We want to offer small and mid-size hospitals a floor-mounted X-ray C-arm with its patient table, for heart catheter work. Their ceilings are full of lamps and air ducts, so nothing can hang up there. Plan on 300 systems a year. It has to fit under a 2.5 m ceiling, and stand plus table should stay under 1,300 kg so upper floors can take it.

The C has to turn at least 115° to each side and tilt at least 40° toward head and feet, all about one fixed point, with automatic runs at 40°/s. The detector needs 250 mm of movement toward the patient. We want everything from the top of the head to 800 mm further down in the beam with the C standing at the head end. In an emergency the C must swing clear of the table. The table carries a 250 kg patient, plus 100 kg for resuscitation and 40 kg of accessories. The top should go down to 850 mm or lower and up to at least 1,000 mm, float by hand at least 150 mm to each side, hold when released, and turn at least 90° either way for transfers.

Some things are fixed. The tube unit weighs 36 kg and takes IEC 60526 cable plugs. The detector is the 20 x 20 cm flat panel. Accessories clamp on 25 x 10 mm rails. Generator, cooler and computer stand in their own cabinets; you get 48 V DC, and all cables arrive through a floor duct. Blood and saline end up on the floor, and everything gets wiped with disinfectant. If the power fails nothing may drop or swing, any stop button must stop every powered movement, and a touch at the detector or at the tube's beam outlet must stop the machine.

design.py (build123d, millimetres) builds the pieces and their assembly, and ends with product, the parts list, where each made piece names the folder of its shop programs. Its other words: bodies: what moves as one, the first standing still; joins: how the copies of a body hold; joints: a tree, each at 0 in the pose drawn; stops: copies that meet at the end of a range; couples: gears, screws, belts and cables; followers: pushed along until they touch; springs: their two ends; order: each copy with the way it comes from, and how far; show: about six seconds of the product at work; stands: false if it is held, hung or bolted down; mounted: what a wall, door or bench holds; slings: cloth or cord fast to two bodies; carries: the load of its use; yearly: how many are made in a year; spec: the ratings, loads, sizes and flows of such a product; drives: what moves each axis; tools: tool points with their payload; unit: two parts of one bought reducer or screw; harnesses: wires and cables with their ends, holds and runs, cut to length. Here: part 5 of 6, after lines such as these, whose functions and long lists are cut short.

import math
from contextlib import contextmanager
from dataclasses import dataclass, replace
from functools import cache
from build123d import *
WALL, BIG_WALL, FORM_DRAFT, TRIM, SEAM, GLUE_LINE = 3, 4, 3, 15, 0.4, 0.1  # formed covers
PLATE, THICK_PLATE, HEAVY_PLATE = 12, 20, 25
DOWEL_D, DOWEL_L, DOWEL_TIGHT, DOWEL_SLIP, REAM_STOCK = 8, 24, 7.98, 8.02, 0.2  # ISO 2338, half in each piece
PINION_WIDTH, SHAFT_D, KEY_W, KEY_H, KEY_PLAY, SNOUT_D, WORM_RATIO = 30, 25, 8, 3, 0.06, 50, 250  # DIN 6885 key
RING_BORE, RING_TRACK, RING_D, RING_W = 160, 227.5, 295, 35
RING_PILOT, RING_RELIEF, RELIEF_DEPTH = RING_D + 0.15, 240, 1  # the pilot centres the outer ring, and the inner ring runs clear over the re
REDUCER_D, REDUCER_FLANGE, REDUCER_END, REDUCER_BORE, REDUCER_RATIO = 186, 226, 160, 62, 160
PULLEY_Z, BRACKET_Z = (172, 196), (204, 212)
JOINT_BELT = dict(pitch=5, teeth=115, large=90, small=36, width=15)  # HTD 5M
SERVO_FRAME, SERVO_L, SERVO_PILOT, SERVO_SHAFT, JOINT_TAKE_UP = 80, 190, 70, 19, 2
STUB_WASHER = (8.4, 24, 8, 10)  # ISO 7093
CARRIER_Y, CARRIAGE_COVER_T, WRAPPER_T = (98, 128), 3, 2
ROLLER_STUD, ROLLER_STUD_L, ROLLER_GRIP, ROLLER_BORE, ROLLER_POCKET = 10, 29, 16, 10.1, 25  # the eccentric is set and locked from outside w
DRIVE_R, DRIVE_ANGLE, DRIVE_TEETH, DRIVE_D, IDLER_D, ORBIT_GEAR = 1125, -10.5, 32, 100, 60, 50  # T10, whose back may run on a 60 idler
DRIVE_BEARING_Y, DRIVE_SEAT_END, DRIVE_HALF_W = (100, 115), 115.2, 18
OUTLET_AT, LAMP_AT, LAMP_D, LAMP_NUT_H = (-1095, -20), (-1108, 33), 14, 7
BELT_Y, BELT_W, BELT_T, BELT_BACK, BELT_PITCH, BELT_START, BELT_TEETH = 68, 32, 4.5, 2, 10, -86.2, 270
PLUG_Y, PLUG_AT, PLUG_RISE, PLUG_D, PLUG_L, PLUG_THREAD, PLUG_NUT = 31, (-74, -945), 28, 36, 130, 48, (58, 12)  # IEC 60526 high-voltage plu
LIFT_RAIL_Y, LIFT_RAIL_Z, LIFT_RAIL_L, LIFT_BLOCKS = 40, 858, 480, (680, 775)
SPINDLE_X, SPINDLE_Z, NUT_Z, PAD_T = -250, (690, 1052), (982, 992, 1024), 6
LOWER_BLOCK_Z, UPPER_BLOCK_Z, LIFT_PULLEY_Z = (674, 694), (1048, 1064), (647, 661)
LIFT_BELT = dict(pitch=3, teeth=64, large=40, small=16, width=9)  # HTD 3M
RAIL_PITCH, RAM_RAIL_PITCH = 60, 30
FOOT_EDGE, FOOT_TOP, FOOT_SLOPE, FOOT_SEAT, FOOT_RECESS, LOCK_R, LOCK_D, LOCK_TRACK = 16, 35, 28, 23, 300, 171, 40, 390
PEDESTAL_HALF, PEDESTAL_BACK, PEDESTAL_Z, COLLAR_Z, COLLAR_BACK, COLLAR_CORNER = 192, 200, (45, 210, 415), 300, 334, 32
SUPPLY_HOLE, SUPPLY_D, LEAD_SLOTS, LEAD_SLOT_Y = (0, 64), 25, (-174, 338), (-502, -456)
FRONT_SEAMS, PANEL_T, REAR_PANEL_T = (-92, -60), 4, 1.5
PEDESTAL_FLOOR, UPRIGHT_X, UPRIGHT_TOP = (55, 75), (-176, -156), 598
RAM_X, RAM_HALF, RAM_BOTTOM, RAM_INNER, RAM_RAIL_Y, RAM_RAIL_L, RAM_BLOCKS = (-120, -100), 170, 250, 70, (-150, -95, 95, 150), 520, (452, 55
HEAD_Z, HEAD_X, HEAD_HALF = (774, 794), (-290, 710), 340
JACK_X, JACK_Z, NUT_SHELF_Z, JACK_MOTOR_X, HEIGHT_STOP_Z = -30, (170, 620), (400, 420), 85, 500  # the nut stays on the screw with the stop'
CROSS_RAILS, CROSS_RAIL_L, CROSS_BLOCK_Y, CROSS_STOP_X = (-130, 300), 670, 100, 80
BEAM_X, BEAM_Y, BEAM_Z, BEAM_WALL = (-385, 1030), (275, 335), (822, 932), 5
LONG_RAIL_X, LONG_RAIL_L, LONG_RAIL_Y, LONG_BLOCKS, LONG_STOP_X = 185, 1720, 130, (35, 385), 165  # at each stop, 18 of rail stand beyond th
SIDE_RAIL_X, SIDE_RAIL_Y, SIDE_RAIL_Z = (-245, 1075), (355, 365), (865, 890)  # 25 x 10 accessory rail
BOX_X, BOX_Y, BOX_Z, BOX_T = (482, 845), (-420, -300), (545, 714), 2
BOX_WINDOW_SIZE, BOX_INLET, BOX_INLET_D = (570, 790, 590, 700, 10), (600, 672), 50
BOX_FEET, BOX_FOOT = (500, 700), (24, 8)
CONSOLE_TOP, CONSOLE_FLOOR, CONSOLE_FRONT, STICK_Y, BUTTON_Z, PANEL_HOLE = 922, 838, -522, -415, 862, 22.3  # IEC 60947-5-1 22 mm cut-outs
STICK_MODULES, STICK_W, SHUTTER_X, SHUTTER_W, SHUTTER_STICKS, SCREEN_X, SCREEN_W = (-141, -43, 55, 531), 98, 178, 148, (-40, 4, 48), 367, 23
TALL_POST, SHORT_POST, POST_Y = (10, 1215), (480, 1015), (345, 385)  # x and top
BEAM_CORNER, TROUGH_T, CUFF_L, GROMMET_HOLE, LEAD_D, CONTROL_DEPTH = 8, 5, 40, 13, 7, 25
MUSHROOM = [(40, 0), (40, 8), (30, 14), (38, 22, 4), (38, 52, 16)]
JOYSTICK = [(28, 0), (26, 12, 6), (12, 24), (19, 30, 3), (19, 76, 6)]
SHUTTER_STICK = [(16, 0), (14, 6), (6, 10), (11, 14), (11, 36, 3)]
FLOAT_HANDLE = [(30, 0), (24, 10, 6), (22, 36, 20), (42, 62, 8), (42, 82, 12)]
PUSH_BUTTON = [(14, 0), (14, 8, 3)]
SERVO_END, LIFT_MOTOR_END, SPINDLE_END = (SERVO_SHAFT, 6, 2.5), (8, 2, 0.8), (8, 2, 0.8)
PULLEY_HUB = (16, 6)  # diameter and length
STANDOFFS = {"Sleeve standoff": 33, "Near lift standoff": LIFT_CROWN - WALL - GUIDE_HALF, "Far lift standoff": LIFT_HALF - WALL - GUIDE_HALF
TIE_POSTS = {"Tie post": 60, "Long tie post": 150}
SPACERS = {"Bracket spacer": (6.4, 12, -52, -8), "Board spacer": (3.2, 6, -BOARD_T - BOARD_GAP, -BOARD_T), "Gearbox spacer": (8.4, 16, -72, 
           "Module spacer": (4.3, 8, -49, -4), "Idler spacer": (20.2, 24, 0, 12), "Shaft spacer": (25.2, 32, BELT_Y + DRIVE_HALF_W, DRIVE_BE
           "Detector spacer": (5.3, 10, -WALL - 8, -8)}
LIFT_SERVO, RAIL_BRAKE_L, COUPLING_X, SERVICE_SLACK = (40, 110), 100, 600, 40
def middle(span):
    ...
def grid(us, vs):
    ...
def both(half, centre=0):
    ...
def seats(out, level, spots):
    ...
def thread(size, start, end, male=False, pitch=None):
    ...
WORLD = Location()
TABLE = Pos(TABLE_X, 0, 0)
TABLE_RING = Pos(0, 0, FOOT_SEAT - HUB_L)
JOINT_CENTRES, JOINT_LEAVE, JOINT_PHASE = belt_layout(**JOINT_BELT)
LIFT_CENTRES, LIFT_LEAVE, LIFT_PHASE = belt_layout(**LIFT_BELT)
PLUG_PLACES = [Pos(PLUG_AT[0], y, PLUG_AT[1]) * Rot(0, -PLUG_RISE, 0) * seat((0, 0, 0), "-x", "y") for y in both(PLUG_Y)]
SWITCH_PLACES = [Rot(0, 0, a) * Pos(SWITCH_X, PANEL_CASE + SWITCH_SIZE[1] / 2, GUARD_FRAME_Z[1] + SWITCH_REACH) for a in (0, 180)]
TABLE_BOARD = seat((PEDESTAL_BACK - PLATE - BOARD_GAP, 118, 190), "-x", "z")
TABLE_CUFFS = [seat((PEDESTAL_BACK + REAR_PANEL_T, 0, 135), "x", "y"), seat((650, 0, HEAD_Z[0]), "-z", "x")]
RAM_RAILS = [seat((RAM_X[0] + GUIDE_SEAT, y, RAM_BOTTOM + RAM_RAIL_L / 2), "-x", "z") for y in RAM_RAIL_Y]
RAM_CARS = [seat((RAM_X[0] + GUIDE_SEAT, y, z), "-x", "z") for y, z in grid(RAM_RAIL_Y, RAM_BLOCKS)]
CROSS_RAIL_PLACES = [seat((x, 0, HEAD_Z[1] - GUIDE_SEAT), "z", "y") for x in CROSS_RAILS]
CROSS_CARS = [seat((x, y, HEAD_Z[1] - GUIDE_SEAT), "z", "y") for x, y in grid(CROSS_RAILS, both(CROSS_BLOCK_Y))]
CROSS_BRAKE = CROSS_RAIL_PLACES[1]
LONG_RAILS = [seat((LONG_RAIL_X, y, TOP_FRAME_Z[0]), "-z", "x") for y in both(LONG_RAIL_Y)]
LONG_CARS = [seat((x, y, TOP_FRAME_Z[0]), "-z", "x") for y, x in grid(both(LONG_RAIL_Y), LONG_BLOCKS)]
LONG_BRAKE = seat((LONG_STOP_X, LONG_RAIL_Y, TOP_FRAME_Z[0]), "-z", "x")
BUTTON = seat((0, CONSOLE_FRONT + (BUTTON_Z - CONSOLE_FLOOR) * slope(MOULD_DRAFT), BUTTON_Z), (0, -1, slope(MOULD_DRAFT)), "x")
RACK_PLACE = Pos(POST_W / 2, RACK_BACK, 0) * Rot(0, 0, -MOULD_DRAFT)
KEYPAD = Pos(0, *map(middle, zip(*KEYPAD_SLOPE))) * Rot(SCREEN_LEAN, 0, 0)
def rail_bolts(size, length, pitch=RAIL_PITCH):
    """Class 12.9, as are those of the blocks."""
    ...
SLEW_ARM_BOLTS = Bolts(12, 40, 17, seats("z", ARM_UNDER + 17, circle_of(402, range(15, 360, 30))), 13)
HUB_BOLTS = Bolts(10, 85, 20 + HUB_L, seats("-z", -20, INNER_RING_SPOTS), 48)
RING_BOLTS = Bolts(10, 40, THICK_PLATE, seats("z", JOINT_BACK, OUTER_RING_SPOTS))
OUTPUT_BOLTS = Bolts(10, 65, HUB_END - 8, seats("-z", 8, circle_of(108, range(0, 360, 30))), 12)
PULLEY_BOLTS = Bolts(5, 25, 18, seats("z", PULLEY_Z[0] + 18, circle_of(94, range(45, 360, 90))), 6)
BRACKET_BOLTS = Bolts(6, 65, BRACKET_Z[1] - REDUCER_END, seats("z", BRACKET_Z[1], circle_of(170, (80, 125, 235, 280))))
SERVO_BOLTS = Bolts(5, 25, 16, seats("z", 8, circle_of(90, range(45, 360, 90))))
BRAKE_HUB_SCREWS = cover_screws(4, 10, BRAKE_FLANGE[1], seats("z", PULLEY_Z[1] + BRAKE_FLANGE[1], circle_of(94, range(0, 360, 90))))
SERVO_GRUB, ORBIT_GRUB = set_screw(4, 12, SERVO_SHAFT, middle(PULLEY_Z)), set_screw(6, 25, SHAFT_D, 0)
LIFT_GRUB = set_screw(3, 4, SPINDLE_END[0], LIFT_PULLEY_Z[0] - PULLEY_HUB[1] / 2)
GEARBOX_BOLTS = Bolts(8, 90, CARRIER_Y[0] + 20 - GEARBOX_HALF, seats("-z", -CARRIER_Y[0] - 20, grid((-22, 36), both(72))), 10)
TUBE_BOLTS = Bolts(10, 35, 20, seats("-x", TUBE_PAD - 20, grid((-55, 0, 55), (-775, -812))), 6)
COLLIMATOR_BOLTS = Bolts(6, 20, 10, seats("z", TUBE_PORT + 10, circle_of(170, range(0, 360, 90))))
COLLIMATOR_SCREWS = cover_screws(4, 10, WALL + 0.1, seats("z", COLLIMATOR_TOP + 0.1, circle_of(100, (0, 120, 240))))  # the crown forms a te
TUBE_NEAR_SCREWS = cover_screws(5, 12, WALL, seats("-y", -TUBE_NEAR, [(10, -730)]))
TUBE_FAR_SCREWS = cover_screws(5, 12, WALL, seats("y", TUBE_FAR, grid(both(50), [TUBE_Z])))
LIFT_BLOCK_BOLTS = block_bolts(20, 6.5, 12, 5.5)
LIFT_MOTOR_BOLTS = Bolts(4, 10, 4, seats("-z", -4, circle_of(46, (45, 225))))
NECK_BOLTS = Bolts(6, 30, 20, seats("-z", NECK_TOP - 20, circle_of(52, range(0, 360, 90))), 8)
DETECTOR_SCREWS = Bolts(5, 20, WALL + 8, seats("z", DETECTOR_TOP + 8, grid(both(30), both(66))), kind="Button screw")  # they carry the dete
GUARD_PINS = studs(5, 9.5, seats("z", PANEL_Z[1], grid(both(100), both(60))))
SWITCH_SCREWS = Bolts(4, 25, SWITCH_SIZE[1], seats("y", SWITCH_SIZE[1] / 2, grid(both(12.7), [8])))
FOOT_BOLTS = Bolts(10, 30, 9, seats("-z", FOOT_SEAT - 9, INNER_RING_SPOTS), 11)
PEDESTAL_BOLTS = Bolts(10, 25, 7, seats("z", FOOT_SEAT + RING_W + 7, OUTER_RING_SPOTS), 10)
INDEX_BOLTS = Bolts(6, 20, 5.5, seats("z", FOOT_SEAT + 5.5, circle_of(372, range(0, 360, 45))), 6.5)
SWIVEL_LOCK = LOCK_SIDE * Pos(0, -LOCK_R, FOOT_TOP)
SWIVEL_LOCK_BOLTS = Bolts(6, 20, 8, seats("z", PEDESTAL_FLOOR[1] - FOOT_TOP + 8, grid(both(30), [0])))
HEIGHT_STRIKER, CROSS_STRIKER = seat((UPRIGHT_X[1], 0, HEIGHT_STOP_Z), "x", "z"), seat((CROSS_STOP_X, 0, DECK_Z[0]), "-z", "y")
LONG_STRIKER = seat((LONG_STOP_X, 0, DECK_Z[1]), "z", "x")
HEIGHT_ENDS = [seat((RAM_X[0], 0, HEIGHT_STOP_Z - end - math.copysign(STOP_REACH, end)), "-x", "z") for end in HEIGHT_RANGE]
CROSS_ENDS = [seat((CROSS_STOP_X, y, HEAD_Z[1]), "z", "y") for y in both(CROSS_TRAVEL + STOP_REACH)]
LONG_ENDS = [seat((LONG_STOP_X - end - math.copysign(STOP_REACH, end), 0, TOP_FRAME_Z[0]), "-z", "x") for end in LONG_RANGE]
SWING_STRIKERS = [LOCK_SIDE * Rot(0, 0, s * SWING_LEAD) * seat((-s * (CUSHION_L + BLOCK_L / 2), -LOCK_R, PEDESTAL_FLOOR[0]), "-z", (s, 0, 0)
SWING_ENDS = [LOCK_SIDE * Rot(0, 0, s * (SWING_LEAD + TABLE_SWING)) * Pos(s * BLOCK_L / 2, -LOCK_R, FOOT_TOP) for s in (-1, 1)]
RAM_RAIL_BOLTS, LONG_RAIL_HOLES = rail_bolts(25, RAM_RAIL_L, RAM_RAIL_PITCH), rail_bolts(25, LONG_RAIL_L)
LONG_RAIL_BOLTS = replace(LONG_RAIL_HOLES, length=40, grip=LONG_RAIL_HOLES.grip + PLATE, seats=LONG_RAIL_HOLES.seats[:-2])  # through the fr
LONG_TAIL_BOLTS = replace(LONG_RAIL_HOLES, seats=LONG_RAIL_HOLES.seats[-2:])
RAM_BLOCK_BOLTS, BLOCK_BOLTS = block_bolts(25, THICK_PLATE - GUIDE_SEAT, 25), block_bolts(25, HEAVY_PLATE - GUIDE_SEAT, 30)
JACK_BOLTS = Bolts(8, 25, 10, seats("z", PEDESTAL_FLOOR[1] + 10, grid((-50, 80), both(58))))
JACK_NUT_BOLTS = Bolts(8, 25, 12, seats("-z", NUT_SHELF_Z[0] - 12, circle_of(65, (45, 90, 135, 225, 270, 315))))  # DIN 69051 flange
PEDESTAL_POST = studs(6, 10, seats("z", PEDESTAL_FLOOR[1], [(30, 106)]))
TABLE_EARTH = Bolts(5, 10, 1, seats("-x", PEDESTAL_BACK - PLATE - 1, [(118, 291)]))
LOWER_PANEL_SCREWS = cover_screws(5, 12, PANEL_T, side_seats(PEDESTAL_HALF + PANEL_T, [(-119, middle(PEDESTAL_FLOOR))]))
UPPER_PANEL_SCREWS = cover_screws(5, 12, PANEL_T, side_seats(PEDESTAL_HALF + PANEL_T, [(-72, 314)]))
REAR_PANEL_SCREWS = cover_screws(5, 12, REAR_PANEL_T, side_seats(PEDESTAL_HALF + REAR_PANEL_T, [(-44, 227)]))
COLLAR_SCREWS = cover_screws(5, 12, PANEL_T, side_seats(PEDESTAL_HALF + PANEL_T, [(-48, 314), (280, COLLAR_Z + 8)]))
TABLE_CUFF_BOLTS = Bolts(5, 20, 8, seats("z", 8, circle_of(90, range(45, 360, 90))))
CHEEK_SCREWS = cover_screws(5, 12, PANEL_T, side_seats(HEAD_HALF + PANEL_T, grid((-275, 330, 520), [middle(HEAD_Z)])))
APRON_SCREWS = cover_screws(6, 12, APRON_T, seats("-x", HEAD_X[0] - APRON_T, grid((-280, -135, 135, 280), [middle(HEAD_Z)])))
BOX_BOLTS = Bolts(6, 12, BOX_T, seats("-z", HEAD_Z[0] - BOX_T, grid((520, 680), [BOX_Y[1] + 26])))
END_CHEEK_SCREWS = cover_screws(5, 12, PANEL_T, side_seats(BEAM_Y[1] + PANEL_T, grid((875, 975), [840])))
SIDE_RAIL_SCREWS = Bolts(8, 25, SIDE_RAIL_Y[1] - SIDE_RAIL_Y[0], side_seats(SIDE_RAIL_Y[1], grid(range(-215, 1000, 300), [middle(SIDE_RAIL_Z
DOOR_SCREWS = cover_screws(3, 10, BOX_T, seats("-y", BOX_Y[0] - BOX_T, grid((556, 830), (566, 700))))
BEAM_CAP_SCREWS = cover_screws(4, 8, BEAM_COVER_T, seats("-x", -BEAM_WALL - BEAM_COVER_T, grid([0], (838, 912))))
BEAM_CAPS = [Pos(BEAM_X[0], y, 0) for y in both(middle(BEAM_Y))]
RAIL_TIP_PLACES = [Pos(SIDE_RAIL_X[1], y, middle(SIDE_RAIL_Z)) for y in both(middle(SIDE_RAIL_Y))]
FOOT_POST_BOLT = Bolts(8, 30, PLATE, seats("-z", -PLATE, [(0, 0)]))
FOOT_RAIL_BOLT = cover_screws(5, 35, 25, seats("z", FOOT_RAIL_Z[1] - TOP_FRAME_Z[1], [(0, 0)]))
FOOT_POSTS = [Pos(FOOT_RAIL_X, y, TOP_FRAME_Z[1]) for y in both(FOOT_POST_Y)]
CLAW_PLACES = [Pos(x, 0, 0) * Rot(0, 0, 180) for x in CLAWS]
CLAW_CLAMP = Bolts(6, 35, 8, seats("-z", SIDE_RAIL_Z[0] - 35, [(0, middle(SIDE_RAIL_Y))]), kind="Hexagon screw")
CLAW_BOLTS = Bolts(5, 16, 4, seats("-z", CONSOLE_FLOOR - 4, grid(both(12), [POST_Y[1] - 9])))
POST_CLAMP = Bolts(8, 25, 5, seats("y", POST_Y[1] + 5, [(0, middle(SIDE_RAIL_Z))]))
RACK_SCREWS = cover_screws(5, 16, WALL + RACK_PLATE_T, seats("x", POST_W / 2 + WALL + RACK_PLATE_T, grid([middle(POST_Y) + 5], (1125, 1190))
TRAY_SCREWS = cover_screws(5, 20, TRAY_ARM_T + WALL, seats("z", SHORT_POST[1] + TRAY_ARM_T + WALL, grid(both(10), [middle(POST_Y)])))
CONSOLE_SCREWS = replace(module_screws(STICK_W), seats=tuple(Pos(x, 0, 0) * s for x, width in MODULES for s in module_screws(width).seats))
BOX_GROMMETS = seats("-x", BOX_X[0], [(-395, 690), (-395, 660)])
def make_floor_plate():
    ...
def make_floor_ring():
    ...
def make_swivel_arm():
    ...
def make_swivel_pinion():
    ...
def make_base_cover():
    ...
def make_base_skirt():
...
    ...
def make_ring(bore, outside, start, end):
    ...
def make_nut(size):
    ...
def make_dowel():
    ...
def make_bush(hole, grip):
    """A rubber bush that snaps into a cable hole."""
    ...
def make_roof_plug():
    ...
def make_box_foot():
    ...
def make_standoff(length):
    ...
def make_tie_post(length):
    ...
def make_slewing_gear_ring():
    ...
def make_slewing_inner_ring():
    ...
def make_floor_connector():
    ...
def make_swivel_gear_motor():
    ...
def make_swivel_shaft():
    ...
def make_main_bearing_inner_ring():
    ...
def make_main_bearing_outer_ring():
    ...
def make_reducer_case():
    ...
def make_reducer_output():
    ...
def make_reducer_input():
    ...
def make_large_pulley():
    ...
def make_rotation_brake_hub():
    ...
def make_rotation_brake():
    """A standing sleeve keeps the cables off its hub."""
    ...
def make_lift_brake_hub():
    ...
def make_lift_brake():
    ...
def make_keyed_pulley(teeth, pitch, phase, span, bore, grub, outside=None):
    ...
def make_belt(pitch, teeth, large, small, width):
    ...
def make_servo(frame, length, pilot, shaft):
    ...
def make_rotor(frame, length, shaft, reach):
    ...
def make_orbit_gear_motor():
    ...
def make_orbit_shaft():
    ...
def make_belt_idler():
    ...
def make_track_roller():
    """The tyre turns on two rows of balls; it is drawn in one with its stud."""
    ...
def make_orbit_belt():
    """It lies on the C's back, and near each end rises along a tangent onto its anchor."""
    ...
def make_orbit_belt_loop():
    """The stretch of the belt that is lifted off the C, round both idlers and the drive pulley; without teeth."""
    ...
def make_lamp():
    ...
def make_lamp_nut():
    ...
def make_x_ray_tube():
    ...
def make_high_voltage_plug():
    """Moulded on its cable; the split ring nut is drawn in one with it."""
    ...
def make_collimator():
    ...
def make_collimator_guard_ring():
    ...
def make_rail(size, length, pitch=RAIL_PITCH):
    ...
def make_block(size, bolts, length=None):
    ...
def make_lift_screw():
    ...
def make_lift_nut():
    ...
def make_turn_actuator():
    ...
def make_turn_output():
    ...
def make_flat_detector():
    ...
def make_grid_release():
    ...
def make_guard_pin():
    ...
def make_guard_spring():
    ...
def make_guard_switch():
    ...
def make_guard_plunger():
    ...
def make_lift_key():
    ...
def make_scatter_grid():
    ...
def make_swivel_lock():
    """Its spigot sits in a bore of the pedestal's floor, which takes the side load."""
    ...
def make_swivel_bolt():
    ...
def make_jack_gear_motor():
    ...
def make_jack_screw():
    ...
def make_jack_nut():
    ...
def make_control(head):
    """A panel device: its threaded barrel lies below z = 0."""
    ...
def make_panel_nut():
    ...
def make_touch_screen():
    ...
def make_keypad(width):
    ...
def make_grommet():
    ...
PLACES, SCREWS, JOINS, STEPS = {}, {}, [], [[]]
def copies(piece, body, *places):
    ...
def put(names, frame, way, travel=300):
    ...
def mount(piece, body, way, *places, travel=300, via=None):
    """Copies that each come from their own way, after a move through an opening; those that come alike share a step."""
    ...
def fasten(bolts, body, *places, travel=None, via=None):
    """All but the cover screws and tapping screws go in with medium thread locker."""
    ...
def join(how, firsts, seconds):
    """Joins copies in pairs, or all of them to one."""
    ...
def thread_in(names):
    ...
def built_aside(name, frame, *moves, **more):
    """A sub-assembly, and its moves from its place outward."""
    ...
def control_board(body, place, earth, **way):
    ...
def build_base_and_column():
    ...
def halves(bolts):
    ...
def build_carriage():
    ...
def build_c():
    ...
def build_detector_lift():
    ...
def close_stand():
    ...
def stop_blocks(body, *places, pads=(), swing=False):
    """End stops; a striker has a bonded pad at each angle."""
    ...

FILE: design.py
def build_pedestal():
    with built_aside("table foot", WORLD, (0, 0, 300)):
        mount("Table foot", "floor", "z", TABLE)
        put(copies("Main bearing inner ring", "floor", TABLE * TABLE_RING) + copies("Main bearing outer ring", "pedestal", TABLE_RING), WORLD, "z")
        fasten(FOOT_BOLTS, "floor", TABLE)
        mount("Index ring", "floor", "z", TABLE)
        fasten(INDEX_BOLTS, "floor", TABLE)
        stop_blocks("floor", *(TABLE * place for place in SWING_ENDS), swing=True)
    with built_aside("pedestal", WORLD, (0, 0, 300)):  # MAG fillet welds
        floor = mount("Pedestal floor", "pedestal", "z")
        walls = join("weld", mount("Pedestal upright", "pedestal", "z") + mount("Pedestal back", "pedestal", "z"), floor)
        sides = join("weld", mount("Pedestal side", "pedestal", "z", WORLD, Pos(0, 2 * PEDESTAL_HALF - PLATE, 0), travel=600), floor)
        for plate in walls + mount("Collar floor", "pedestal", "x") + mount("Bellows frame", "pedestal", "z"):
            join("weld", sides, [plate])
        put(copies("Swivel lock", "pedestal", SWIVEL_LOCK) + copies("Swivel bolt", "lock bolt", SWIVEL_LOCK), WORLD, "z", 600)
        fasten(SWIVEL_LOCK_BOLTS, "pedestal", SWIVEL_LOCK, travel=600)
        join("snap", mount("Supply bush", "pedestal", "z", Pos(*SUPPLY_HOLE, PEDESTAL_FLOOR[1]), travel=600), floor)
        stop_blocks("pedestal", *SWING_STRIKERS, pads=[0], swing=True)
        stop_blocks("pedestal", HEIGHT_STRIKER, pads=(0, 180))
    fasten(PEDESTAL_BOLTS, "pedestal")
    control_board("pedestal", TABLE_BOARD, TABLE_EARTH, travel=200, via=(0, 0, 600))
    mount("Tie post", "pedestal", "z", *PEDESTAL_POST.seats, travel=600)
    jack = Pos(JACK_X, 0, 0)
    put(copies("Table gear motor", "pedestal") + copies("Table ball screw", "table screw", jack) + copies("Table ball nut", "ram", jack), WORLD, "z", 600)
    fasten(JACK_BOLTS, "pedestal")
    with built_aside("ram", WORLD, (0, 0, 500)):
        head = mount("Lift head", "ram", "z")
        plate = join("weld", mount("Ram plate", "ram", "-z"), head)
        shelf = join("weld", mount("Nut shelf", "ram", "x"), plate)
        gussets = mount("Ram gusset", "ram", "-z", Pos(0, RAM_INNER, 0), Pos(0, -RAM_INNER - PLATE, 0), travel=600)
        for other in (head, plate, shelf):
            join("weld", gussets, other)
        join("weld", mount("Trough", "ram", "-z"), head)
        mount("Ram rail", "ram", "z", *RAM_RAILS)
        fasten(RAM_RAIL_BOLTS, "ram", *RAM_RAILS)
        for places in (RAM_CARS[1::2], RAM_CARS[::2]):
            mount("Rail block", "pedestal", "-x", *places, travel=400)
        stop_blocks("ram", HEIGHT_ENDS[0], *CROSS_ENDS)
    fasten(RAM_BLOCK_BOLTS, "pedestal", *RAM_CARS)
    fasten(JACK_NUT_BOLTS, "ram", jack, travel=180, via=(-400, 0, 0))
    stop_blocks("ram", HEIGHT_ENDS[1])
    for piece, way, screws in (("Rear panel", "x", REAR_PANEL_SCREWS), ("Lower front panel", "-x", LOWER_PANEL_SCREWS), ("Upper front panel", "-x", UPPER_PANEL_SCREWS),
                               ("Collar panel", "x", COLLAR_SCREWS)):
        mount(piece, "pedestal", way, travel=420)
        fasten(screws, "pedestal")
    for body, place in zip(("pedestal", "ram"), TABLE_CUFFS):
        mount("Table cuff", body, "z", place)
        fasten(TABLE_CUFF_BOLTS, body, place)
    mount("Apron", "ram", "-x")
    fasten(APRON_SCREWS, "ram")
    with built_aside("connection box", WORLD, (0, 0, -300)):  # TIG seams
        box = mount("Connection box", "ram", "z")
        lid = join("weld", mount("Connection box lid", "ram", "z"), box)
        join("snap", mount("Grommet", "ram", "z", *BOX_GROMMETS), lid)
        join("snap", mount("Box bush", "ram", "z", *seats("y", BOX_Y[1], [BOX_INLET])), box)
        join("glue", mount("Box foot", "ram", "z", *seats("-z", BOX_Z[0], grid(BOX_FEET, (BOX_Y[0] + 18, BOX_Y[1] - 32)))), box)
    fasten(BOX_BOLTS, "ram")


def build_floating_top():
    mount("Cross rail", "ram", "z", *CROSS_RAIL_PLACES)
    fasten(rail_bolts(25, CROSS_RAIL_L), "ram", *CROSS_RAIL_PLACES)
    for piece, places in (("Rail block", CROSS_CARS[::2]), ("Rail brake", [CROSS_BRAKE]), ("Rail block", CROSS_CARS[1::2])):
        mount(piece, "cross frame", "x", *places, travel=520)
    mount("Cheek", "ram", "-y")
    mount("Cheek", "ram", "y", Pos(0, 2 * HEAD_HALF + PANEL_T, 0))
    fasten(CHEEK_SCREWS, "ram")
    with built_aside("cross frame", WORLD, (0, 0, 300)):
        deck = mount("Cross deck", "cross frame", "z")
        beams = join("weld", mount("Near side beam", "cross frame", "-y") + mount("Far side beam", "cross frame", "y"), deck)
        join("weld", mount("Beam cap", "cross frame", "-x", *BEAM_CAPS), beams)
        join("weld", beams, mount("End plate", "cross frame", "x"))
        for beam, screws in zip(beams, halves(SIDE_RAIL_SCREWS)):
            join("weld", mount("Rail boss", "cross frame", "z", *screws.seats), [beam])
        mount("Rail block", "cross frame", "-z", *LONG_CARS)
        mount("Rail brake", "cross frame", "-z", LONG_BRAKE)
        fasten(BLOCK_BOLTS, "cross frame", *LONG_CARS, LONG_BRAKE)
        stop_blocks("cross frame", CROSS_STRIKER, LONG_STRIKER, pads=(0, 180))
    fasten(BLOCK_BOLTS, "cross frame", *CROSS_CARS, CROSS_BRAKE)
    join("glue", thread_in(copies("Bellows", "pedestal")) * 2, ["Bellows frame-1", "Lift head-1"])  # slit, wrapped round and taped; drawn closed
    mount("End cheek", "cross frame", "-y")
    mount("End cheek", "cross frame", "y", Pos(0, 2 * BEAM_Y[1] + PANEL_T, 0))
    fasten(END_CHEEK_SCREWS, "cross frame")
    mount("Near beam cover", "cross frame", "-x")
    mount("Far beam cover", "cross frame", "-x")
    fasten(BEAM_CAP_SCREWS, "cross frame", *BEAM_CAPS)
    rails = mount("Side rail", "cross frame", "-y", WORLD, Pos(0, 0, 2 * middle(SIDE_RAIL_Z)) * Rot(180, 0, 0))
    fasten(SIDE_RAIL_SCREWS, "cross frame")
    join("glue", mount("Rail tip", "cross frame", "x", *RAIL_TIP_PLACES), rails)
    with built_aside("top", WORLD, (1200, 0, 0), (0, 0, 300)):
        frame = mount("Top frame", "top", "z")
        board = join("glue", mount("Tabletop", "top", "z"), frame)  # structural epoxy
        mount("Long rail", "top", "z", *LONG_RAILS)
        fasten(LONG_RAIL_BOLTS, "top", *LONG_RAILS)
        fasten(LONG_TAIL_BOLTS, "top", *LONG_RAILS)
        stop_blocks("top", LONG_ENDS[0])
        mount("Foot post", "top", "z", *FOOT_POSTS)
        fasten(FOOT_POST_BOLT, "top", *FOOT_POSTS)
        mount("Foot rail", "top", "z")
        fasten(FOOT_RAIL_BOLT, "top", *FOOT_POSTS)
    stop_blocks("top", LONG_ENDS[1])
    join("rests", mount("Mattress", "top", "z"), board)


def build_controls():
    def device(piece, place):
        mount(piece, "cross frame", "z", place, travel=40)
        mount("Panel nut", "cross frame", "-z", place, travel=CONTROL_DEPTH)

    def module(kind, x):
        housing = mount(f"{kind} module", "cross frame", "z", Pos(x, 0, 0))
        join("glue", mount(f"{kind} keypad", "cross frame", "z", Pos(x, 0, 0) * KEYPAD), housing)  # self-adhesive
        return housing

    with built_aside("console", WORLD, (-900, 0, 0), (0, -200, 0)):
        mount("Console floor", "cross frame", "z")
        mount("Console claw", "cross frame", "z", *CLAW_PLACES)
        fasten(CLAW_BOLTS, "cross frame", *CLAW_PLACES)
        mount("Module spacer", "cross frame", "-z", *CONSOLE_SCREWS.seats)
        for k, (x, stick, button) in enumerate(zip(STICK_MODULES, ("Table knob", "Joystick", "Joystick", "Float handle"), ("Stop button",) * 3 + ("Enable button",))):
            with built_aside(f"joystick module {k + 1}", WORLD, (0, 0, 200)):
                module("Joystick", x)
                device(stick, Pos(x, STICK_Y, CONSOLE_TOP))
                device(button, Pos(x, 0, 0) * BUTTON)
        with built_aside("shutter module", WORLD, (0, 0, 200)):
            module("Shutter", SHUTTER_X)
            for x in SHUTTER_STICKS:
                device("Shutter stick", Pos(SHUTTER_X + x, STICK_Y, CONSOLE_TOP))
        with built_aside("screen module", WORLD, (0, 0, 200)):
            housing = module("Screen", SCREEN_X)
            join("glue", mount("Touch screen", "cross frame", "z", Pos(SCREEN_X, 0, 0)), housing)  # sealing tape
        fasten(CONSOLE_SCREWS, "cross frame")
    fasten(CLAW_CLAMP, "cross frame", *CLAW_PLACES)
    mount("Connection box door", "ram", "-y")
    fasten(DOOR_SCREWS, "ram")
    short, tall = (Pos(x, 0, 0) for x, _ in (SHORT_POST, TALL_POST))
    with built_aside("tray", WORLD, (-800, 0, 0), (0, 200, 0)):
        for piece in ("Short post", "Tray arm", "Tray"):
            mount(piece, "cross frame", "z", short)
        fasten(TRAY_SCREWS, "cross frame", short)
    with built_aside("transducer rack", WORLD, (-320, 0, 0), (0, 200, 0)):
        mount("Tall post", "cross frame", "z", tall)
        put(copies("Transducer rack", "cross frame", tall * RACK_PLACE), WORLD, "x")
        mount("Rack plate", "cross frame", "y", tall)
        fasten(RACK_SCREWS, "cross frame", tall, travel=40, via=(0, 200, 0))
    fasten(POST_CLAMP, "cross frame", short, tall)


def placed(piece, shape):
    return [place * shape for place in PLACES[piece]]


def placed_screws(name):
    return placed(name, make_screw(SCREWS[name].kind, SCREWS[name].size, SCREWS[name].length))


LAMP = seats("-y", -CARRIER_Y[1] - CARRIAGE_COVER_T, [LAMP_AT])[0]
for stage in (build_base_and_column, build_carriage, build_c, build_detector_lift, close_stand, build_pedestal, build_floating_top, build_controls):
    stage()

if __name__ == "__main__":
    assembly = Compound(children=[
        *placed("Floor plate", make_floor_plate()),  # Floor plate
        *placed("Floor ring", make_floor_ring()),  # Floor ring
        *placed("Slewing gear ring", make_slewing_gear_ring()),  # Slewing gear ring
        *placed("Slewing inner ring", make_slewing_inner_ring()),  # Slewing inner ring
        *placed("Floor connector", make_floor_connector()),  # Floor connector
        *placed("Column foot", make_column_foot()),  # Column foot
        *placed("Column lug", make_column_lug()),  # Column lug
        *placed("Column side", make_column_side()),  # Column side
        *placed("Column front", make_column_front()),  # Column front
        *placed("Column head", make_column_head()),  # Column head
        *placed("Back rib", make_back_rib()),  # Back rib
        *placed("Column tie", make_column_tie()),  # Column tie
        *placed("Front rib", make_front_rib()),  # Front rib
        *placed("Board spacer", make_ring(*SPACERS["Board spacer"])),  # Board spacer
        *placed("Control board", make_control_board()),  # Control board
        *placed("Long tie post", make_tie_post(TIE_POSTS["Long tie post"])),  # Long tie post
        *placed("Main bearing outer ring", make_main_bearing_outer_ring()),  # Main bearing outer ring
        *placed("Main bearing inner ring", make_main_bearing_inner_ring()),  # Main bearing inner ring
        *placed("Reducer case", make_reducer_case()),  # Reducer case
        *placed("Reducer output", make_reducer_output()),  # Reducer output
        *placed("Reducer input", make_reducer_input()),  # Reducer input
        *placed("Joint hub", make_joint_hub()),  # Joint hub
        *placed("Joint pulley", make_large_pulley()),  # Joint pulley
        *placed("Bracket spacer", make_ring(*SPACERS["Bracket spacer"])),  # Bracket spacer
        *placed("Motor bracket", make_motor_bracket()),  # Motor bracket
        *placed("Joint servo", make_servo(SERVO_FRAME, SERVO_L, SERVO_PILOT, SERVO_SHAFT)),  # Joint servo
        *placed("Joint servo rotor", make_rotor(SERVO_FRAME, SERVO_L, SERVO_END, BRACKET_Z[1] - PULLEY_Z[0])),  # Joint servo rotor
        *placed("Servo pulley", make_keyed_pulley(JOINT_BELT["small"], JOINT_BELT["pitch"], JOINT_PHASE, PULLEY_Z, SERVO_END, SERVO_GRUB)),  # Servo pulley
        *placed("Joint belt", make_belt(**JOINT_BELT)),  # Joint belt
        *placed("Servo nut", make_nut(SERVO_BOLTS.size)),  # Servo nut
        *placed("Rotation brake hub", make_rotation_brake_hub()),  # Rotation brake hub
        *placed("Rotation brake", make_rotation_brake()),  # Rotation brake
        *placed("Upper sleeve", make_upper_sleeve()),  # Upper sleeve
        *placed("Column pan", make_column_pan()),  # Column pan
        *placed("Swivel arm", make_swivel_arm()),  # Swivel arm
        *placed("Swivel gear motor", make_swivel_gear_motor()),  # Swivel gear motor
        *placed("Swivel shaft", make_swivel_shaft()),  # Swivel shaft
        *placed("Swivel pinion", make_swivel_pinion()),  # Swivel pinion
        *placed("Circlip", make_circlip()),  # Circlip
        *placed("Tie post", make_tie_post(TIE_POSTS["Tie post"])),  # Tie post
        *placed("Sleeve standoff", make_standoff(STANDOFFS["Sleeve standoff"])),  # Sleeve standoff
        *placed("Lower sleeve", make_lower_sleeve()),  # Lower sleeve
        *placed("Carriage body", make_carriage_body()),  # Carriage body
        *placed("Near carrier", make_near_carrier()),  # Near carrier
        *placed("Bearing 6205 outer ring", make_ring(33.7, 52, 0, 15)),  # Bearing 6205 outer ring
        *placed("Bearing 6205 inner ring", make_ring(25, 33.6, 0, 15)),  # Bearing 6205 inner ring
        *placed("Track roller", make_track_roller()),  # Track roller
        *placed("Roller nut", make_nut(ROLLER_STUD)),  # Roller nut
        *placed("Dowel", make_dowel()),  # Dowel
        *placed("Shaft spacer", make_ring(*SPACERS["Shaft spacer"])),  # Shaft spacer
        *placed("Gearbox spacer", make_ring(*SPACERS["Gearbox spacer"])),  # Gearbox spacer
        *placed("Orbit gear motor", make_orbit_gear_motor()),  # Orbit gear motor
        *placed("Orbit shaft", make_orbit_shaft()),  # Orbit shaft
        *placed("Orbit pulley", make_keyed_pulley(DRIVE_TEETH, BELT_PITCH, 0, both(DRIVE_HALF_W), (SHAFT_D, KEY_W, KEY_H), ORBIT_GRUB, DRIVE_D)),  # Orbit pulley
        *placed("Idler axle", make_idler_axle()),  # Idler axle
        *placed("Belt idler", make_belt_idler()),  # Belt idler
        *placed("Idler spacer", make_ring(*SPACERS["Idler spacer"])),  # Idler spacer
        *placed("Far carrier", make_far_carrier()),  # Far carrier
        *placed("C beam", make_c_beam()),  # C beam
        *placed("Inner running wire", make_inner_running_wire()),  # Inner running wire
        *placed("Outer running wire", make_outer_running_wire()),  # Outer running wire
        *placed("Track liner", make_track_liner()),  # Track liner
        *placed("Track stop", make_track_stop()),  # Track stop
        *placed("Track buffer", make_track_buffer()),  # Track buffer
        *placed("Tube cradle", make_tube_cradle()),  # Tube cradle
        *placed("Lift frame", make_lift_frame()),  # Lift frame
        *placed("Orbit belt", make_orbit_belt()),  # Orbit belt
        *placed("Orbit belt loop", make_orbit_belt_loop()),  # Orbit belt loop
        *placed("Belt clamp", make_belt_clamp()),  # Belt clamp
        *placed("Belt anchor", make_belt_anchor()),  # Belt anchor
        *placed("Hose clamp", make_hose_clamp()),  # Hose clamp
        *placed("Near carriage cover", make_near_carriage_cover()),  # Near carriage cover
        *placed("Ready lamp", make_lamp()),  # Ready lamp
        *placed("Lamp nut", make_lamp_nut()),  # Lamp nut
        *placed("Far carriage cover", make_far_carriage_cover()),  # Far carriage cover
        *placed("Upper wrapper", make_upper_wrapper()),  # Upper wrapper
        *placed("Lower wrapper", make_lower_wrapper()),  # Lower wrapper
        *placed("Carriage cuff", make_carriage_cuff()),  # Carriage cuff
        *placed("X ray tube", make_x_ray_tube()),  # X ray tube
        *placed("Collimator", make_collimator()),  # Collimator
        *placed("Collimator guard ring", make_collimator_guard_ring()),  # Collimator guard ring
        *placed("Collimator spring", make_guard_spring()),  # Collimator spring
        *placed("High voltage plug", make_high_voltage_plug()),  # High voltage plug
        *placed("Detector slide", make_detector_slide()),  # Detector slide
        *placed("Lift rail", make_rail(20, LIFT_RAIL_L)),  # Lift rail
        *placed("Guide plate", make_guide_plate()),  # Guide plate
        *placed("Lift block", make_block(20, LIFT_BLOCK_BOLTS)),  # Lift block
        *placed("Lift ball screw", make_lift_screw()),  # Lift ball screw
        *placed("Lift ball nut", make_lift_nut()),  # Lift ball nut
        *placed("Nut bracket", make_nut_bracket()),  # Nut bracket
        *placed("Lower bearing block", make_lower_bearing_block()),  # Lower bearing block
        *placed("Bearing 6001 outer ring", make_ring(17.2, 28, 0, 8)),  # Bearing 6001 outer ring
        *placed("Bearing 6001 inner ring", make_ring(12, 17.1, 0, 8)),  # Bearing 6001 inner ring
        *placed("Lift buffer", make_lift_buffer()),  # Lift buffer
        *placed("Upper bearing block", make_upper_bearing_block()),  # Upper bearing block
        *placed("Bearing 6000 outer ring", make_ring(15.2, 26, 0, 8)),  # Bearing 6000 outer ring
        *placed("Bearing 6000 inner ring", make_ring(10, 15.1, 0, 8)),  # Bearing 6000 inner ring
        *placed("Spindle lock nut", make_ring(12, 17, -8, 0)),  # Spindle lock nut
        *placed("Lift brake hub", make_lift_brake_hub()),  # Lift brake hub
        *placed("Lift brake", make_lift_brake()),  # Lift brake
        *placed("Lift motor plate", make_lift_motor_plate()),  # Lift motor plate
        *placed("Lift servo", make_servo(*LIFT_SERVO, 30, LIFT_MOTOR_END[0])),  # Lift servo
        *placed("Lift servo rotor", make_rotor(*LIFT_SERVO, LIFT_MOTOR_END, LOWER_BLOCK_Z[0] - LIFT_PULLEY_Z[0] + PULLEY_HUB[1])),  # Lift servo rotor
        *placed("Spindle pulley", make_keyed_pulley(LIFT_BELT["large"], LIFT_BELT["pitch"], LIFT_LEAVE, LIFT_PULLEY_Z, SPINDLE_END, LIFT_GRUB)),  # Spindle pulley
        *placed("Lift servo pulley", make_keyed_pulley(LIFT_BELT["small"], LIFT_BELT["pitch"], LIFT_PHASE, LIFT_PULLEY_Z, LIFT_MOTOR_END, LIFT_GRUB)),  # Lift servo pulley
        *placed("Lift belt", make_belt(**LIFT_BELT)),  # Lift belt
        *placed("Turn actuator", make_turn_actuator()),  # Turn actuator
        *placed("Turn output", make_turn_output()),  # Turn output
        *placed("Detector neck", make_detector_neck()),  # Detector neck
        *placed("Near lift standoff", make_standoff(STANDOFFS["Near lift standoff"])),  # Near lift standoff
        *placed("Far lift standoff", make_standoff(STANDOFFS["Far lift standoff"])),  # Far lift standoff
        *placed("Slide standoff", make_standoff(STANDOFFS["Slide standoff"])),  # Slide standoff
        *placed("Far lift shell", make_far_lift_shell()),  # Far lift shell
        *placed("Hose box", make_hose_box()),  # Hose box

        *placed("Far slide shell", make_far_slide_shell()),  # Far slide shell
        *placed("Loop elbow", make_loop_elbow()),  # Loop elbow
        *placed("Detector shell", make_detector_shell()),  # Detector shell
        *placed("Detector spacer", make_ring(*SPACERS["Detector spacer"])),  # Detector spacer
        *placed("Flat detector", make_flat_detector()),  # Flat detector
        *placed("Detector bumper", make_detector_bumper()),  # Detector bumper
        *placed("Detector guard", make_detector_guard()),  # Detector guard
        *placed("Guard frame", make_guard_frame()),  # Guard frame
        *placed("Guard spring", make_guard_spring()),  # Guard spring
        *placed("Guard pin", make_guard_pin()),  # Guard pin
        *placed("Guard switch", make_guard_switch()),  # Guard switch
        *placed("Guard switch plunger", make_guard_plunger()),  # Guard switch plunger
        *placed("Grid release", make_grid_release()),  # Grid release
        *placed("Lift key", make_lift_key()),  # Lift key
        *placed("Scatter grid", make_scatter_grid()),  # Scatter grid
        *placed("Near lift shell", make_near_lift_shell()),  # Near lift shell
        *placed("Near slide shell", make_near_slide_shell()),  # Near slide shell
        *placed("Slide hatch", make_slide_hatch()),  # Slide hatch
        *placed("Near tube shell", make_near_tube_shell()),  # Near tube shell
        *placed("Far tube shell", make_far_tube_shell()),  # Far tube shell
        *placed("Collimator cover", make_collimator_cover()),  # Collimator cover
        *placed("Base cover", make_base_cover()),  # Base cover
        *placed("Base skirt", make_base_skirt()),  # Base skirt
        *placed("Stub", make_stub()),  # Stub
        *placed("Stub washer", make_ring(*STUB_WASHER)),  # Stub washer
        *placed("Stub cap", make_stub_cap()),  # Stub cap
        *placed("Near column shell", make_near_column_shell()),  # Near column shell
        *placed("Far column shell", make_far_column_shell()),  # Far column shell
        *placed("Roof plug", make_roof_plug()),  # Roof plug
        *placed("Table foot", make_table_foot()),  # Table foot
        *placed("Index ring", make_index_ring()),  # Index ring
        *placed("Swing stop", make_swing_stop()),  # Swing stop
        *placed("Pedestal floor", make_pedestal_floor()),  # Pedestal floor
        *placed("Pedestal upright", make_pedestal_upright()),  # Pedestal upright
        *placed("Pedestal back", make_pedestal_back()),  # Pedestal back
        *placed("Pedestal side", make_pedestal_side()),  # Pedestal side
        *placed("Collar floor", make_collar_floor()),  # Collar floor
        *placed("Bellows frame", make_bellows_frame()),  # Bellows frame
        *placed("Swivel lock", make_swivel_lock()),  # Swivel lock
        *placed("Swivel bolt", make_swivel_bolt()),  # Swivel bolt
        *placed("Supply bush", make_bush(SUPPLY_D, PEDESTAL_FLOOR[1] - FOOT_SEAT - RING_W - RELIEF_DEPTH)),  # Supply bush
        *placed("Stop pad", make_stop_pad()),  # Stop pad
        *placed("Stop block", make_stop_block()),  # Stop block
        *placed("Table gear motor", make_jack_gear_motor()),  # Table gear motor
        *placed("Table ball screw", make_jack_screw()),  # Table ball screw
        *placed("Table ball nut", make_jack_nut()),  # Table ball nut
        *placed("Lift head", make_lift_head()),  # Lift head
        *placed("Ram plate", make_ram_plate()),  # Ram plate
        *placed("Nut shelf", make_nut_shelf()),  # Nut shelf
        *placed("Ram gusset", make_ram_gusset()),  # Ram gusset
        *placed("Trough", make_trough()),  # Trough
        *placed("Ram rail", make_rail(25, RAM_RAIL_L, RAM_RAIL_PITCH)),  # Ram rail
        *placed("Rail block", make_block(25, BLOCK_BOLTS)),  # Rail block
        *placed("Rear panel", make_rear_panel()),  # Rear panel
        *placed("Lower front panel", make_lower_front_panel()),  # Lower front panel
        *placed("Upper front panel", make_upper_front_panel()),  # Upper front panel
        *placed("Collar panel", make_collar_panel()),  # Collar panel
        *placed("Table cuff", make_table_cuff()),  # Table cuff
        *placed("Apron", make_apron()),  # Apron
        *placed("Connection box", make_connection_box()),  # Connection box
        *placed("Connection box lid", make_connection_box_lid()),  # Connection box lid
        *placed("Grommet", make_grommet()),  # Grommet
        *placed("Box bush", make_bush(BOX_INLET_D, BOX_T)),  # Box bush
        *placed("Box foot", make_box_foot()),  # Box foot
        *placed("Connection box door", make_connection_box_door()),  # Connection box door
        *placed("Cross rail", make_rail(25, CROSS_RAIL_L)),  # Cross rail
        *placed("Rail brake", make_block(25, BLOCK_BOLTS, RAIL_BRAKE_L)),  # Rail brake
        *placed("Cheek", make_cheek()),  # Cheek
        *placed("Cross deck", make_cross_deck()),  # Cross deck
        *placed("Near side beam", make_near_side_beam()),  # Near side beam
        *placed("Far side beam", make_far_side_beam()),  # Far side beam
        *placed("Beam cap", make_beam_cap()),  # Beam cap
        *placed("End plate", make_end_plate()),  # End plate
        *placed("Rail boss", make_rail_boss()),  # Rail boss
        *placed("Bellows", make_bellows()),  # Bellows
        *placed("End cheek", make_end_cheek()),  # End cheek
        *placed("Side rail", make_side_rail()),  # Side rail
        *placed("Rail tip", make_rail_tip()),  # Rail tip
        *placed("Near beam cover", make_near_beam_cover()),  # Near beam cover
        *placed("Far beam cover", make_far_beam_cover()),  # Far beam cover
        *placed("Top frame", make_top_frame()),  # Top frame
        *placed("Long rail", make_rail(25, LONG_RAIL_L)),  # Long rail
        *placed("Tabletop", make_tabletop()),  # Tabletop
        *placed("Foot post", make_foot_post()),  # Foot post
        *placed("Foot rail", make_foot_rail()),  # Foot rail
        *placed("Mattress", make_mattress()),  # Mattress
        *placed("Console floor", make_console_floor()),  # Console floor
        *placed("Console claw", make_console_claw()),  # Console claw
        *placed("Module spacer", make_ring(*SPACERS["Module spacer"])),  # Module spacer
        *placed("Joystick module", make_joystick_module()),  # Joystick module
        *placed("Table knob", make_control(MUSHROOM)),  # Table knob
        *placed("Panel nut", make_panel_nut()),  # Panel nut
        *placed("Stop button", make_control(PUSH_BUTTON)),  # Stop button
        *placed("Joystick", make_control(JOYSTICK)),  # Joystick
        *placed("Float handle", make_control(FLOAT_HANDLE)),  # Float handle
        *placed("Enable button", make_control(PUSH_BUTTON)),  # Enable button
        *placed("Shutter module", make_shutter_module()),  # Shutter module
        *placed("Shutter stick", make_control(SHUTTER_STICK)),  # Shutter stick
        *placed("Screen module", make_screen_module()),  # Screen module
        *placed("Touch screen", make_touch_screen()),  # Touch screen
        *placed("Joystick keypad", make_keypad(STICK_W)),  # Joystick keypad
        *placed("Shutter keypad", make_keypad(SHUTTER_W)),  # Shutter keypad
        *placed("Screen keypad", make_keypad(SCREEN_W)),  # Screen keypad
        *placed("Short post", make_short_post()),  # Short post
        *placed("Tray arm", make_tray_arm()),  # Tray arm
        *placed("Tray", make_tray()),  # Tray
        *placed("Tall post", make_tall_post()),  # Tall post
        *placed("Transducer rack", make_transducer_rack()),  # Transducer rack
        *placed("Rack plate", make_rack_plate()),  # Rack plate
        *placed_screws("Button screw M3x10"),  # Button screw M3x10
        *placed_screws("Button screw M4x8"),  # Button screw M4x8
        *placed_screws("Button screw M4x10"),  # Button screw M4x10
        *placed_screws("Button screw M5x12"),  # Button screw M5x12
        *placed_screws("Button screw M5x16"),  # Button screw M5x16
        *placed_screws("Button screw M5x20"),  # Button screw M5x20
        *placed_screws("Button screw M5x35"),  # Button screw M5x35
        *placed_screws("Button screw M6x12"),  # Button screw M6x12
        *placed_screws("Cap screw M3x20"),  # Cap screw M3x20
        *placed_screws("Cap screw M4x10"),  # Cap screw M4x10
        *placed_screws("Cap screw M4x12"),  # Cap screw M4x12
        *placed_screws("Cap screw M4x25"),  # Cap screw M4x25
        *placed_screws("Cap screw M5x10"),  # Cap screw M5x10
        *placed_screws("Cap screw M5x12"),  # Cap screw M5x12
        *placed_screws("Cap screw M5x16"),  # Cap screw M5x16
        *placed_screws("Cap screw M5x20"),  # Cap screw M5x20
        *placed_screws("Cap screw M5x25"),  # Cap screw M5x25
        *placed_screws("Cap screw M5x35"),  # Cap screw M5x35
        *placed_screws("Cap screw M6x12"),  # Cap screw M6x12
        *placed_screws("Cap screw M6x16"),  # Cap screw M6x16
        *placed_screws("Cap screw M6x20"),  # Cap screw M6x20
        *placed_screws("Cap screw M6x25"),  # Cap screw M6x25
        *placed_screws("Cap screw M6x30"),  # Cap screw M6x30
        *placed_screws("Cap screw M6x40"),  # Cap screw M6x40
        *placed_screws("Cap screw M6x65"),  # Cap screw M6x65
        *placed_screws("Cap screw M8x20"),  # Cap screw M8x20
        *placed_screws("Cap screw M8x25"),  # Cap screw M8x25
        *placed_screws("Cap screw M8x30"),  # Cap screw M8x30
        *placed_screws("Cap screw M8x35"),  # Cap screw M8x35
        *placed_screws("Cap screw M8x90"),  # Cap screw M8x90
        *placed_screws("Cap screw M10x25"),  # Cap screw M10x25
        *placed_screws("Cap screw M10x30"),  # Cap screw M10x30
        *placed_screws("Cap screw M10x35"),  # Cap screw M10x35
        *placed_screws("Cap screw M10x40"),  # Cap screw M10x40
        *placed_screws("Cap screw M10x45"),  # Cap screw M10x45
        *placed_screws("Cap screw M10x65"),  # Cap screw M10x65
        *placed_screws("Cap screw M10x85"),  # Cap screw M10x85
        *placed_screws("Cap screw M12x40"),  # Cap screw M12x40
        *placed_screws("Countersunk screw M8x25"),  # Countersunk screw M8x25
        *placed_screws("Hexagon screw M6x35"),  # Hexagon screw M6x35
        *placed_screws("Set screw M3x4"),  # Set screw M3x4
        *placed_screws("Set screw M4x12"),  # Set screw M4x12
        *placed_screws("Set screw M6x25"),  # Set screw M6x25
        *placed_screws("Tapping screw M4x60"),  # Tapping screw M4x60
    ])

# ======== Bill of materials
WHITE, GREY, DARK, BLACK, BLUE = "#dcdcd6 paint", "#9a9c9e paint", "#4a4b4c paint", "black paint", "#6f9cc8 plastic"
COVER = "#dcdcd6 plastic"
MADE = [
    ("mild steel S235", "#b4b4b2 paint", ["Floor plate"]),
    ("mild steel S235", GREY, ["Column foot", "Column lug", "Column side", "Column head", "Column front", "Back rib", "Front rib", "Column tie",
                               "Pedestal side", "Pedestal back", "Ram plate", "Ram gusset", "Nut shelf"]),
    ("structural steel S355", GREY, ["Pedestal floor", "Cross deck"]),
    ("alloy steel 42CrMo4", "blackened steel", ["Index ring"]),
    ("mild steel S235", WHITE, ["Collar floor", "Rail boss", "Trough", "Near side beam", "Far side beam", "Beam cap", "End plate", "Near carrier", "Far carrier"]),
    ("structural steel S355", WHITE, ["Pedestal upright", "Lift head"]),
    ("mild steel S235", "zinc steel", ["Motor bracket", "Lift motor plate", "Stop block", "Swing stop", "Rack plate"]),
    ("mild steel S235", BLACK, ["Belt clamp", "Bellows frame", "Console floor"]),
    ("steel DC01", WHITE, ["Lower sleeve", "Upper sleeve", "Column pan", "Rear panel", "Apron", "Connection box", "Connection box lid", "Connection box door",
                           "Near beam cover", "Far beam cover"]),
    ("steel C45", "blackened steel", ["Joint hub", "Idler axle", "Swivel pinion"]),
    ("stainless steel 304", "stainless steel", ["Floor ring", "Side rail", "Foot rail"]),
    ("spring steel", "blackened steel", ["Inner running wire", "Outer running wire"]),
    ("ductile iron", GREY, ["Swivel arm"]),
    ("cast iron", DARK, ["Table foot"]),
    ("aluminium A356", "aluminium", ["Carriage body", "Lift frame", "Detector slide"]),
    ("aluminium A356", WHITE, ["Tube cradle"]),
    ("aluminium 6061-T6", WHITE, ["C beam", "Track stop", "Detector neck", "Foot post", "Tall post", "Short post", "Console claw"]),
    ("aluminium 6061-T6", "aluminium", ["Guide plate", "Lower bearing block", "Upper bearing block", "Nut bracket"]),
    ("aluminium 6061-T6", GREY, ["Hose clamp"]),
    ("aluminium 6061-T6", BLACK, ["Top frame"]),
    ("aluminium 6061-T6", "black anodised aluminium", ["Belt anchor"]),
    ("aluminium 5052-H32", WHITE, ["Upper wrapper", "Lower wrapper", "Near carriage cover", "Far carriage cover", "Lower front panel", "Upper front panel", "Collar panel", "Cheek", "End cheek", "Tray arm"]),
    ("ABS", COVER, ["Base cover", "Near column shell", "Far column shell", "Near tube shell", "Far tube shell", "Collimator cover", "Near lift shell", "Far lift shell",
                    "Near slide shell", "Far slide shell", "Detector shell", "Detector guard", "Tray"]),
    ("ABS", BLUE, ["Track liner"]),
    ("ABS", COVER, ["Guard frame", "Slide hatch"]),
    ("ABS", COVER, ["Hose box", "Loop elbow", "Joystick module", "Shutter module", "Screen module", "Transducer rack"]),
    ("acetal (POM)", COVER, ["Stub", "Stub cap", "Carriage cuff", "Table cuff"]),
    ("rubber EPDM", "black rubber", ["Base skirt", "Track buffer", "Lift buffer", "Stop pad", "Rail tip"]),
    ("rubber EPDM", "#5f9fd0 rubber", ["Detector bumper"]),
    ("foam", "#8cabd0 plastic", ["Mattress"]),  # self-skinning
    ("fabric", "#1c1c1e plastic", ["Bellows"]),
    ("FR4", "green plastic", ["Control board"]),
]
PIECES = {name: {"folder": name.lower().replace(" ", "_"), "material": material, "finish": finish} for material, finish, names in MADE for name in names}


def buy(unit, finish, material="steel", **parts):
    """A bought unit; each part is its grams, or its grams and its threads."""
    for name, data in parts.items():
        grams, threads = data if isinstance(data, tuple) else (data, [])
        PIECES[name.replace("_", " ")] = {"bought": unit, "material": material, "finish": finish, "grams": grams, **({"threads": threads} if threads else {})}


def axial(size, start, end, male=False, pitch=None):
    return [thread(size, (0, 0, start), (0, 0, end), male, pitch)]


for name, screw in SCREWS.items():
    standard = {"Cap screw": "ISO4762 M", "Button screw": "ISO7380 M", "Countersunk screw": "ISO10642 M", "Hexagon screw": "ISO4017 M", "Set screw": "ISO4026 M",
                "Tapping screw": "TAPPING "}[screw.kind]
    PIECES[name] = {"bought": f"{standard}{screw.size}x{screw.length}"}
for number, ring in grid((6205, 6001, 6000), ("inner", "outer")):
    PIECES[f"Bearing {number} {ring} ring"] = {"bought": f"BEARING {number}"}
for name, length in STANDOFFS.items():
    buy(f"hexagon standoff M4 x {length}, male-female", "zinc steel", **{name: (0.3 * length, axial(4, 0, -6, True) + axial(4, length, length - 7))})
for name, length in TIE_POSTS.items():
    buy(f"hexagon standoff M6 x {length}, male", "zinc steel", **{name: (0.7 * length, axial(6, 0, -10, True))})
for name, (bore, outside, start, end) in SPACERS.items():
    buy(f"spacer sleeve {bore} x {outside} x {end - start:g}", "aluminium", "aluminium", **{name: round(0.0021 * (outside ** 2 - bore ** 2) * (end - start), 1)})

SERVO = "48 V servo motor with drive, multi-turn absolute encoder and power-off brake"
buy("sealed four-point slewing bearing 370 x 528 x 40, external gear m4 z130", "grey steel", "bearing steel",
    Slewing_gear_ring=15500, Slewing_inner_ring=(11800, SLEW_ARM_BOLTS.threads()))
buy(f"worm gearbox {WORM_RATIO}:1 with 300 W {SERVO}", "#2f3a48 paint", Swivel_gear_motor=5800, Swivel_shaft=700)
# Only the holes that are used are drawn
buy("sealed crossed roller bearing 160 x 295 x 35, both rings tapped, static 173 kN", "ground steel", "bearing steel",
    Main_bearing_outer_ring=(7200, replace(RING_BOLTS, length=53).threads()), Main_bearing_inner_ring=(5200, replace(HUB_BOLTS, length=95).threads()))
buy(f"hollow cycloidal reducer {REDUCER_RATIO}:1, 1000 Nm, bore 62, with lip seals", "#30343a paint",
    Reducer_case=(13500, BRACKET_BOLTS.threads()), Reducer_output=(3200, replace(OUTPUT_BOLTS, length=71).threads()), Reducer_input=(1200, PULLEY_BOLTS.threads()))
buy(f"1 kW 3.2 Nm {SERVO}, flange 80", "black paint", Joint_servo=3300, Joint_servo_rotor=900)
buy("timing pulley HTD 5M, 90 teeth, flange mount", "aluminium", "aluminium", Joint_pulley=(700, BRAKE_HUB_SCREWS.threads()))
buy("timing pulley HTD 5M, 36 teeth, bore 19, keyway", "aluminium", "aluminium", Servo_pulley=(130, SERVO_GRUB.threads()))
buy("timing belt HTD 5M, 15 wide, endless, 575 long", "black rubber", "rubber", Joint_belt=30)
buy("hollow power-off brake 24 V, 16 Nm, bore 62, with encoder", "zinc steel", Rotation_brake=2500, Rotation_brake_hub=300)
buy(f"hypoid gearbox {ORBIT_GEAR}:1, double output shaft, with 750 W {SERVO}", "#2f3a48 paint", Orbit_gear_motor=(9200, GEARBOX_BOLTS.threads()), Orbit_shaft=900)
buy("timing pulley T10, 32 teeth, bore 25, keyway", "aluminium", "aluminium", Orbit_pulley=(650, ORBIT_GRUB.threads()))
buy("flanged belt idler 60 x 36 on sealed ball bearings, bore 20", "bright steel", Belt_idler=520)
buy("timing belt T10, 32 wide, steel cords, 2800 N, open length", "black rubber", "rubber", Orbit_belt=480, Orbit_belt_loop=70)  # one belt, drawn as two pieces
buy("sealed grooved track roller LFR5201-10 on eccentric stud M10", "ground steel", "bearing steel", Track_roller=(125, axial(ROLLER_STUD, 3 - ROLLER_GRIP, -ROLLER_STUD_L, True)))
for name, standard in (("Roller nut", f"ISO4032 M{ROLLER_STUD}"), ("Servo nut", f"ISO4032 M{SERVO_BOLTS.size}"), ("Dowel", f"ISO2338 {DOWEL_D}x{DOWEL_L}")):
    PIECES[name] = {"bought": standard}
buy("profile rail 20 with two carriages, 480 long", "ground steel", "bearing steel", Lift_rail=1060, Lift_block=(300, LIFT_BLOCK_BOLTS.threads()))
buy("ball screw and nut 16 x 5, thread 362 long", "bright steel", "bearing steel",
    Lift_ball_screw=(600, axial(16, *SPINDLE_Z, True, 5) + axial(12, LIFT_PULLEY_Z[1], LOWER_BLOCK_Z[0] + 2, True, 1)), Lift_ball_nut=(200, axial(16, NUT_Z[0], NUT_Z[2], pitch=5)))
buy("self-locking round nut M12 x 1", "blackened steel", Spindle_lock_nut=(8, axial(12, 0, -8, pitch=1)))
buy(f"150 W 0.48 Nm {SERVO}, flange 40", "black paint", Lift_servo=(700, LIFT_MOTOR_BOLTS.threads()), Lift_servo_rotor=130)
buy("timing pulley HTD 3M, 40 teeth, bore 8, keyway", "aluminium", "aluminium", Spindle_pulley=(38, LIFT_GRUB.threads()))
buy("timing pulley HTD 3M, 16 teeth, bore 8, keyway", "aluminium", "aluminium", Lift_servo_pulley=(6, LIFT_GRUB.threads()))
buy("timing belt HTD 3M, 9 wide, endless, 192 long", "black rubber", "rubber", Lift_belt=5)
buy("power-off brake 24 V, 0.6 Nm, bore 8, keyway, with encoder", "zinc steel", Lift_brake=180, Lift_brake_hub=18)
buy(f"hollow strain wave actuator 100:1, 18 Nm, crossed roller output, with 60 W {SERVO}", "#30343a paint", Turn_actuator=1300, Turn_output=(450, NECK_BOLTS.threads()))
buy("rotating-anode X-ray tube unit 125 kV, water-cooled, lead-lined", "#b9b49a paint",
    X_ray_tube=(36000, sum((b.threads() for b in (TUBE_BOLTS, COLLIMATOR_BOLTS, TUBE_NEAR_SCREWS, TUBE_FAR_SCREWS)),
                           [thread(PLUG_THREAD, place.position, (place * Pos(0, 0, -12)).position, pitch=1.5) for place in PLUG_PLACES])))
buy("75 kV cable plug IEC 60526 with ring nut", "grey plastic", "PBT", High_voltage_plug=(320, axial(PLUG_THREAD, 0, -10, True, 1.5)))
buy("cardiac collimator 24 V with copper filters, dose chamber and guard ring on NC switches and four springs, free length 35", "#55585c paint", Collimator=10800, Collimator_guard_ring=(200, COLLIMATOR_SCREWS.threads()))
PIECES["Collimator spring"] = {**PIECES["Collimator"], "material": "spring steel", "finish": "bright steel", "grams": 0.9}
buy("flat X-ray detector 20 x 20 cm, power over Ethernet, with key inputs", "aluminium", "aluminium",
    Flat_detector=(7500, DETECTOR_SCREWS.threads() + GUARD_PINS.threads() + SWITCH_SCREWS.at(*SWITCH_PLACES).threads()), Grid_release=8)
buy("shoulder screw 6 x 30, M5, ISO 7379", "blackened steel", Guard_pin=(10, axial(GUARD_PINS.size, 0, -GUARD_PINS.length, True)))
buy("compression spring 0.7 x 8.7 x 35, free length 35, 0.48 N/mm", "bright steel", "spring steel", Guard_spring=0.9)  # together 17 N, against a guard of 7 N
buy("plunger limit switch 24 V, positive-opening NC, overtravel 5.5", "black plastic", "PA6", Guard_switch=30, Guard_switch_plunger=3)
buy("membrane rocker key, two contacts", "#23308c plastic", "PET", Lift_key=1)
buy("anti-scatter grid for 20 x 20 cm detector", "black plastic", "aluminium", Scatter_grid=450)
buy("split cable entry bush 62 with flange", "black plastic", "PA6", Floor_connector=70)
buy("LED signal lamp 24 V, green, 14 mm", "#0b6b52 plastic", "PC", Ready_lamp=(8, axial(LAMP_D, 0, -25, True, 1)))
PIECES["Lamp nut"] = {"bought": f"ISO4035 M{LAMP_D}x1"}
buy("shaft circlip DIN 471 25 x 1.2, groove 23.9 x 1.3", "blackened steel", "spring steel", Circlip=1.8)
buy("snap-in hole plug 7", COVER, "PA6", Roof_plug=0.3)
buy("self-adhesive rubber foot 24 x 8", "black rubber", "rubber", Box_foot=4)
buy(f"rubber cable bush for a {SUPPLY_D} hole", "black rubber", "rubber", Supply_bush=7)
buy(f"rubber cable bush for a {BOX_INLET_D} hole", "black rubber", "rubber", Box_bush=5)
buy("large washer M8", "zinc steel", Stub_washer=6)
buy("profile rail 25 cut to length, with carriages (static 52 kN) and 24 V power-off rail brake", "blackened steel", "bearing steel", Ram_rail=1670, Cross_rail=2120, Long_rail=5140,
    Rail_block=(510, BLOCK_BOLTS.threads()), Rail_brake=(950, BLOCK_BOLTS.threads()))
buy("spring-applied locking solenoid 24 V 12 W with hardened bolt 10 mm and home switch", "zinc steel", Swivel_lock=900, Swivel_bolt=70)
# The laminate needs an autoclave, so it comes from a maker of X-ray tops
buy("radiolucent carbon sandwich tabletop 2800, 1.7 mm Al equivalent, 390 kg, with tapped steel strips", "black plastic", "carbon fibre",
    Tabletop=(22000, LONG_RAIL_BOLTS.at(*LONG_RAILS).threads()))
buy(f"ball screw jack 32 x 5 with safety nut, gearbox 6:1, thrust bearings and 750 W {SERVO}", "grey steel", Table_gear_motor=11500,
    Table_ball_screw=(3700, axial(32, JACK_Z[0] + 2, JACK_Z[1], True, 5)), Table_ball_nut=(720, axial(32, NUT_SHELF_Z[0] - 12, NUT_SHELF_Z[0] + 40, pitch=5)))
buy("strain relief grommet for 7 mm cable", "grey rubber", "rubber", Grommet=2)
buy("panel nut M22 x 1", "black plastic", "PA6", Panel_nut=(2, axial(22, -WALL, -WALL - 5, pitch=1)))
BARREL = axial(22, 0, -CONTROL_DEPTH, True, 1)
buy("mushroom joystick 24 V CAN, 22 mm", COVER, "PA6", Table_knob=(190, BARREL))
buy("joystick with enabling key 24 V CAN, 22 mm", COVER, "PA6", Joystick=(140, BARREL))
buy("table float handle with brake release 24 V CAN, 22 mm", COVER, "PA6", Float_handle=(260, BARREL))
buy("thumb joystick 24 V CAN, 22 mm", "black plastic", "PA6", Shutter_stick=(40, BARREL))
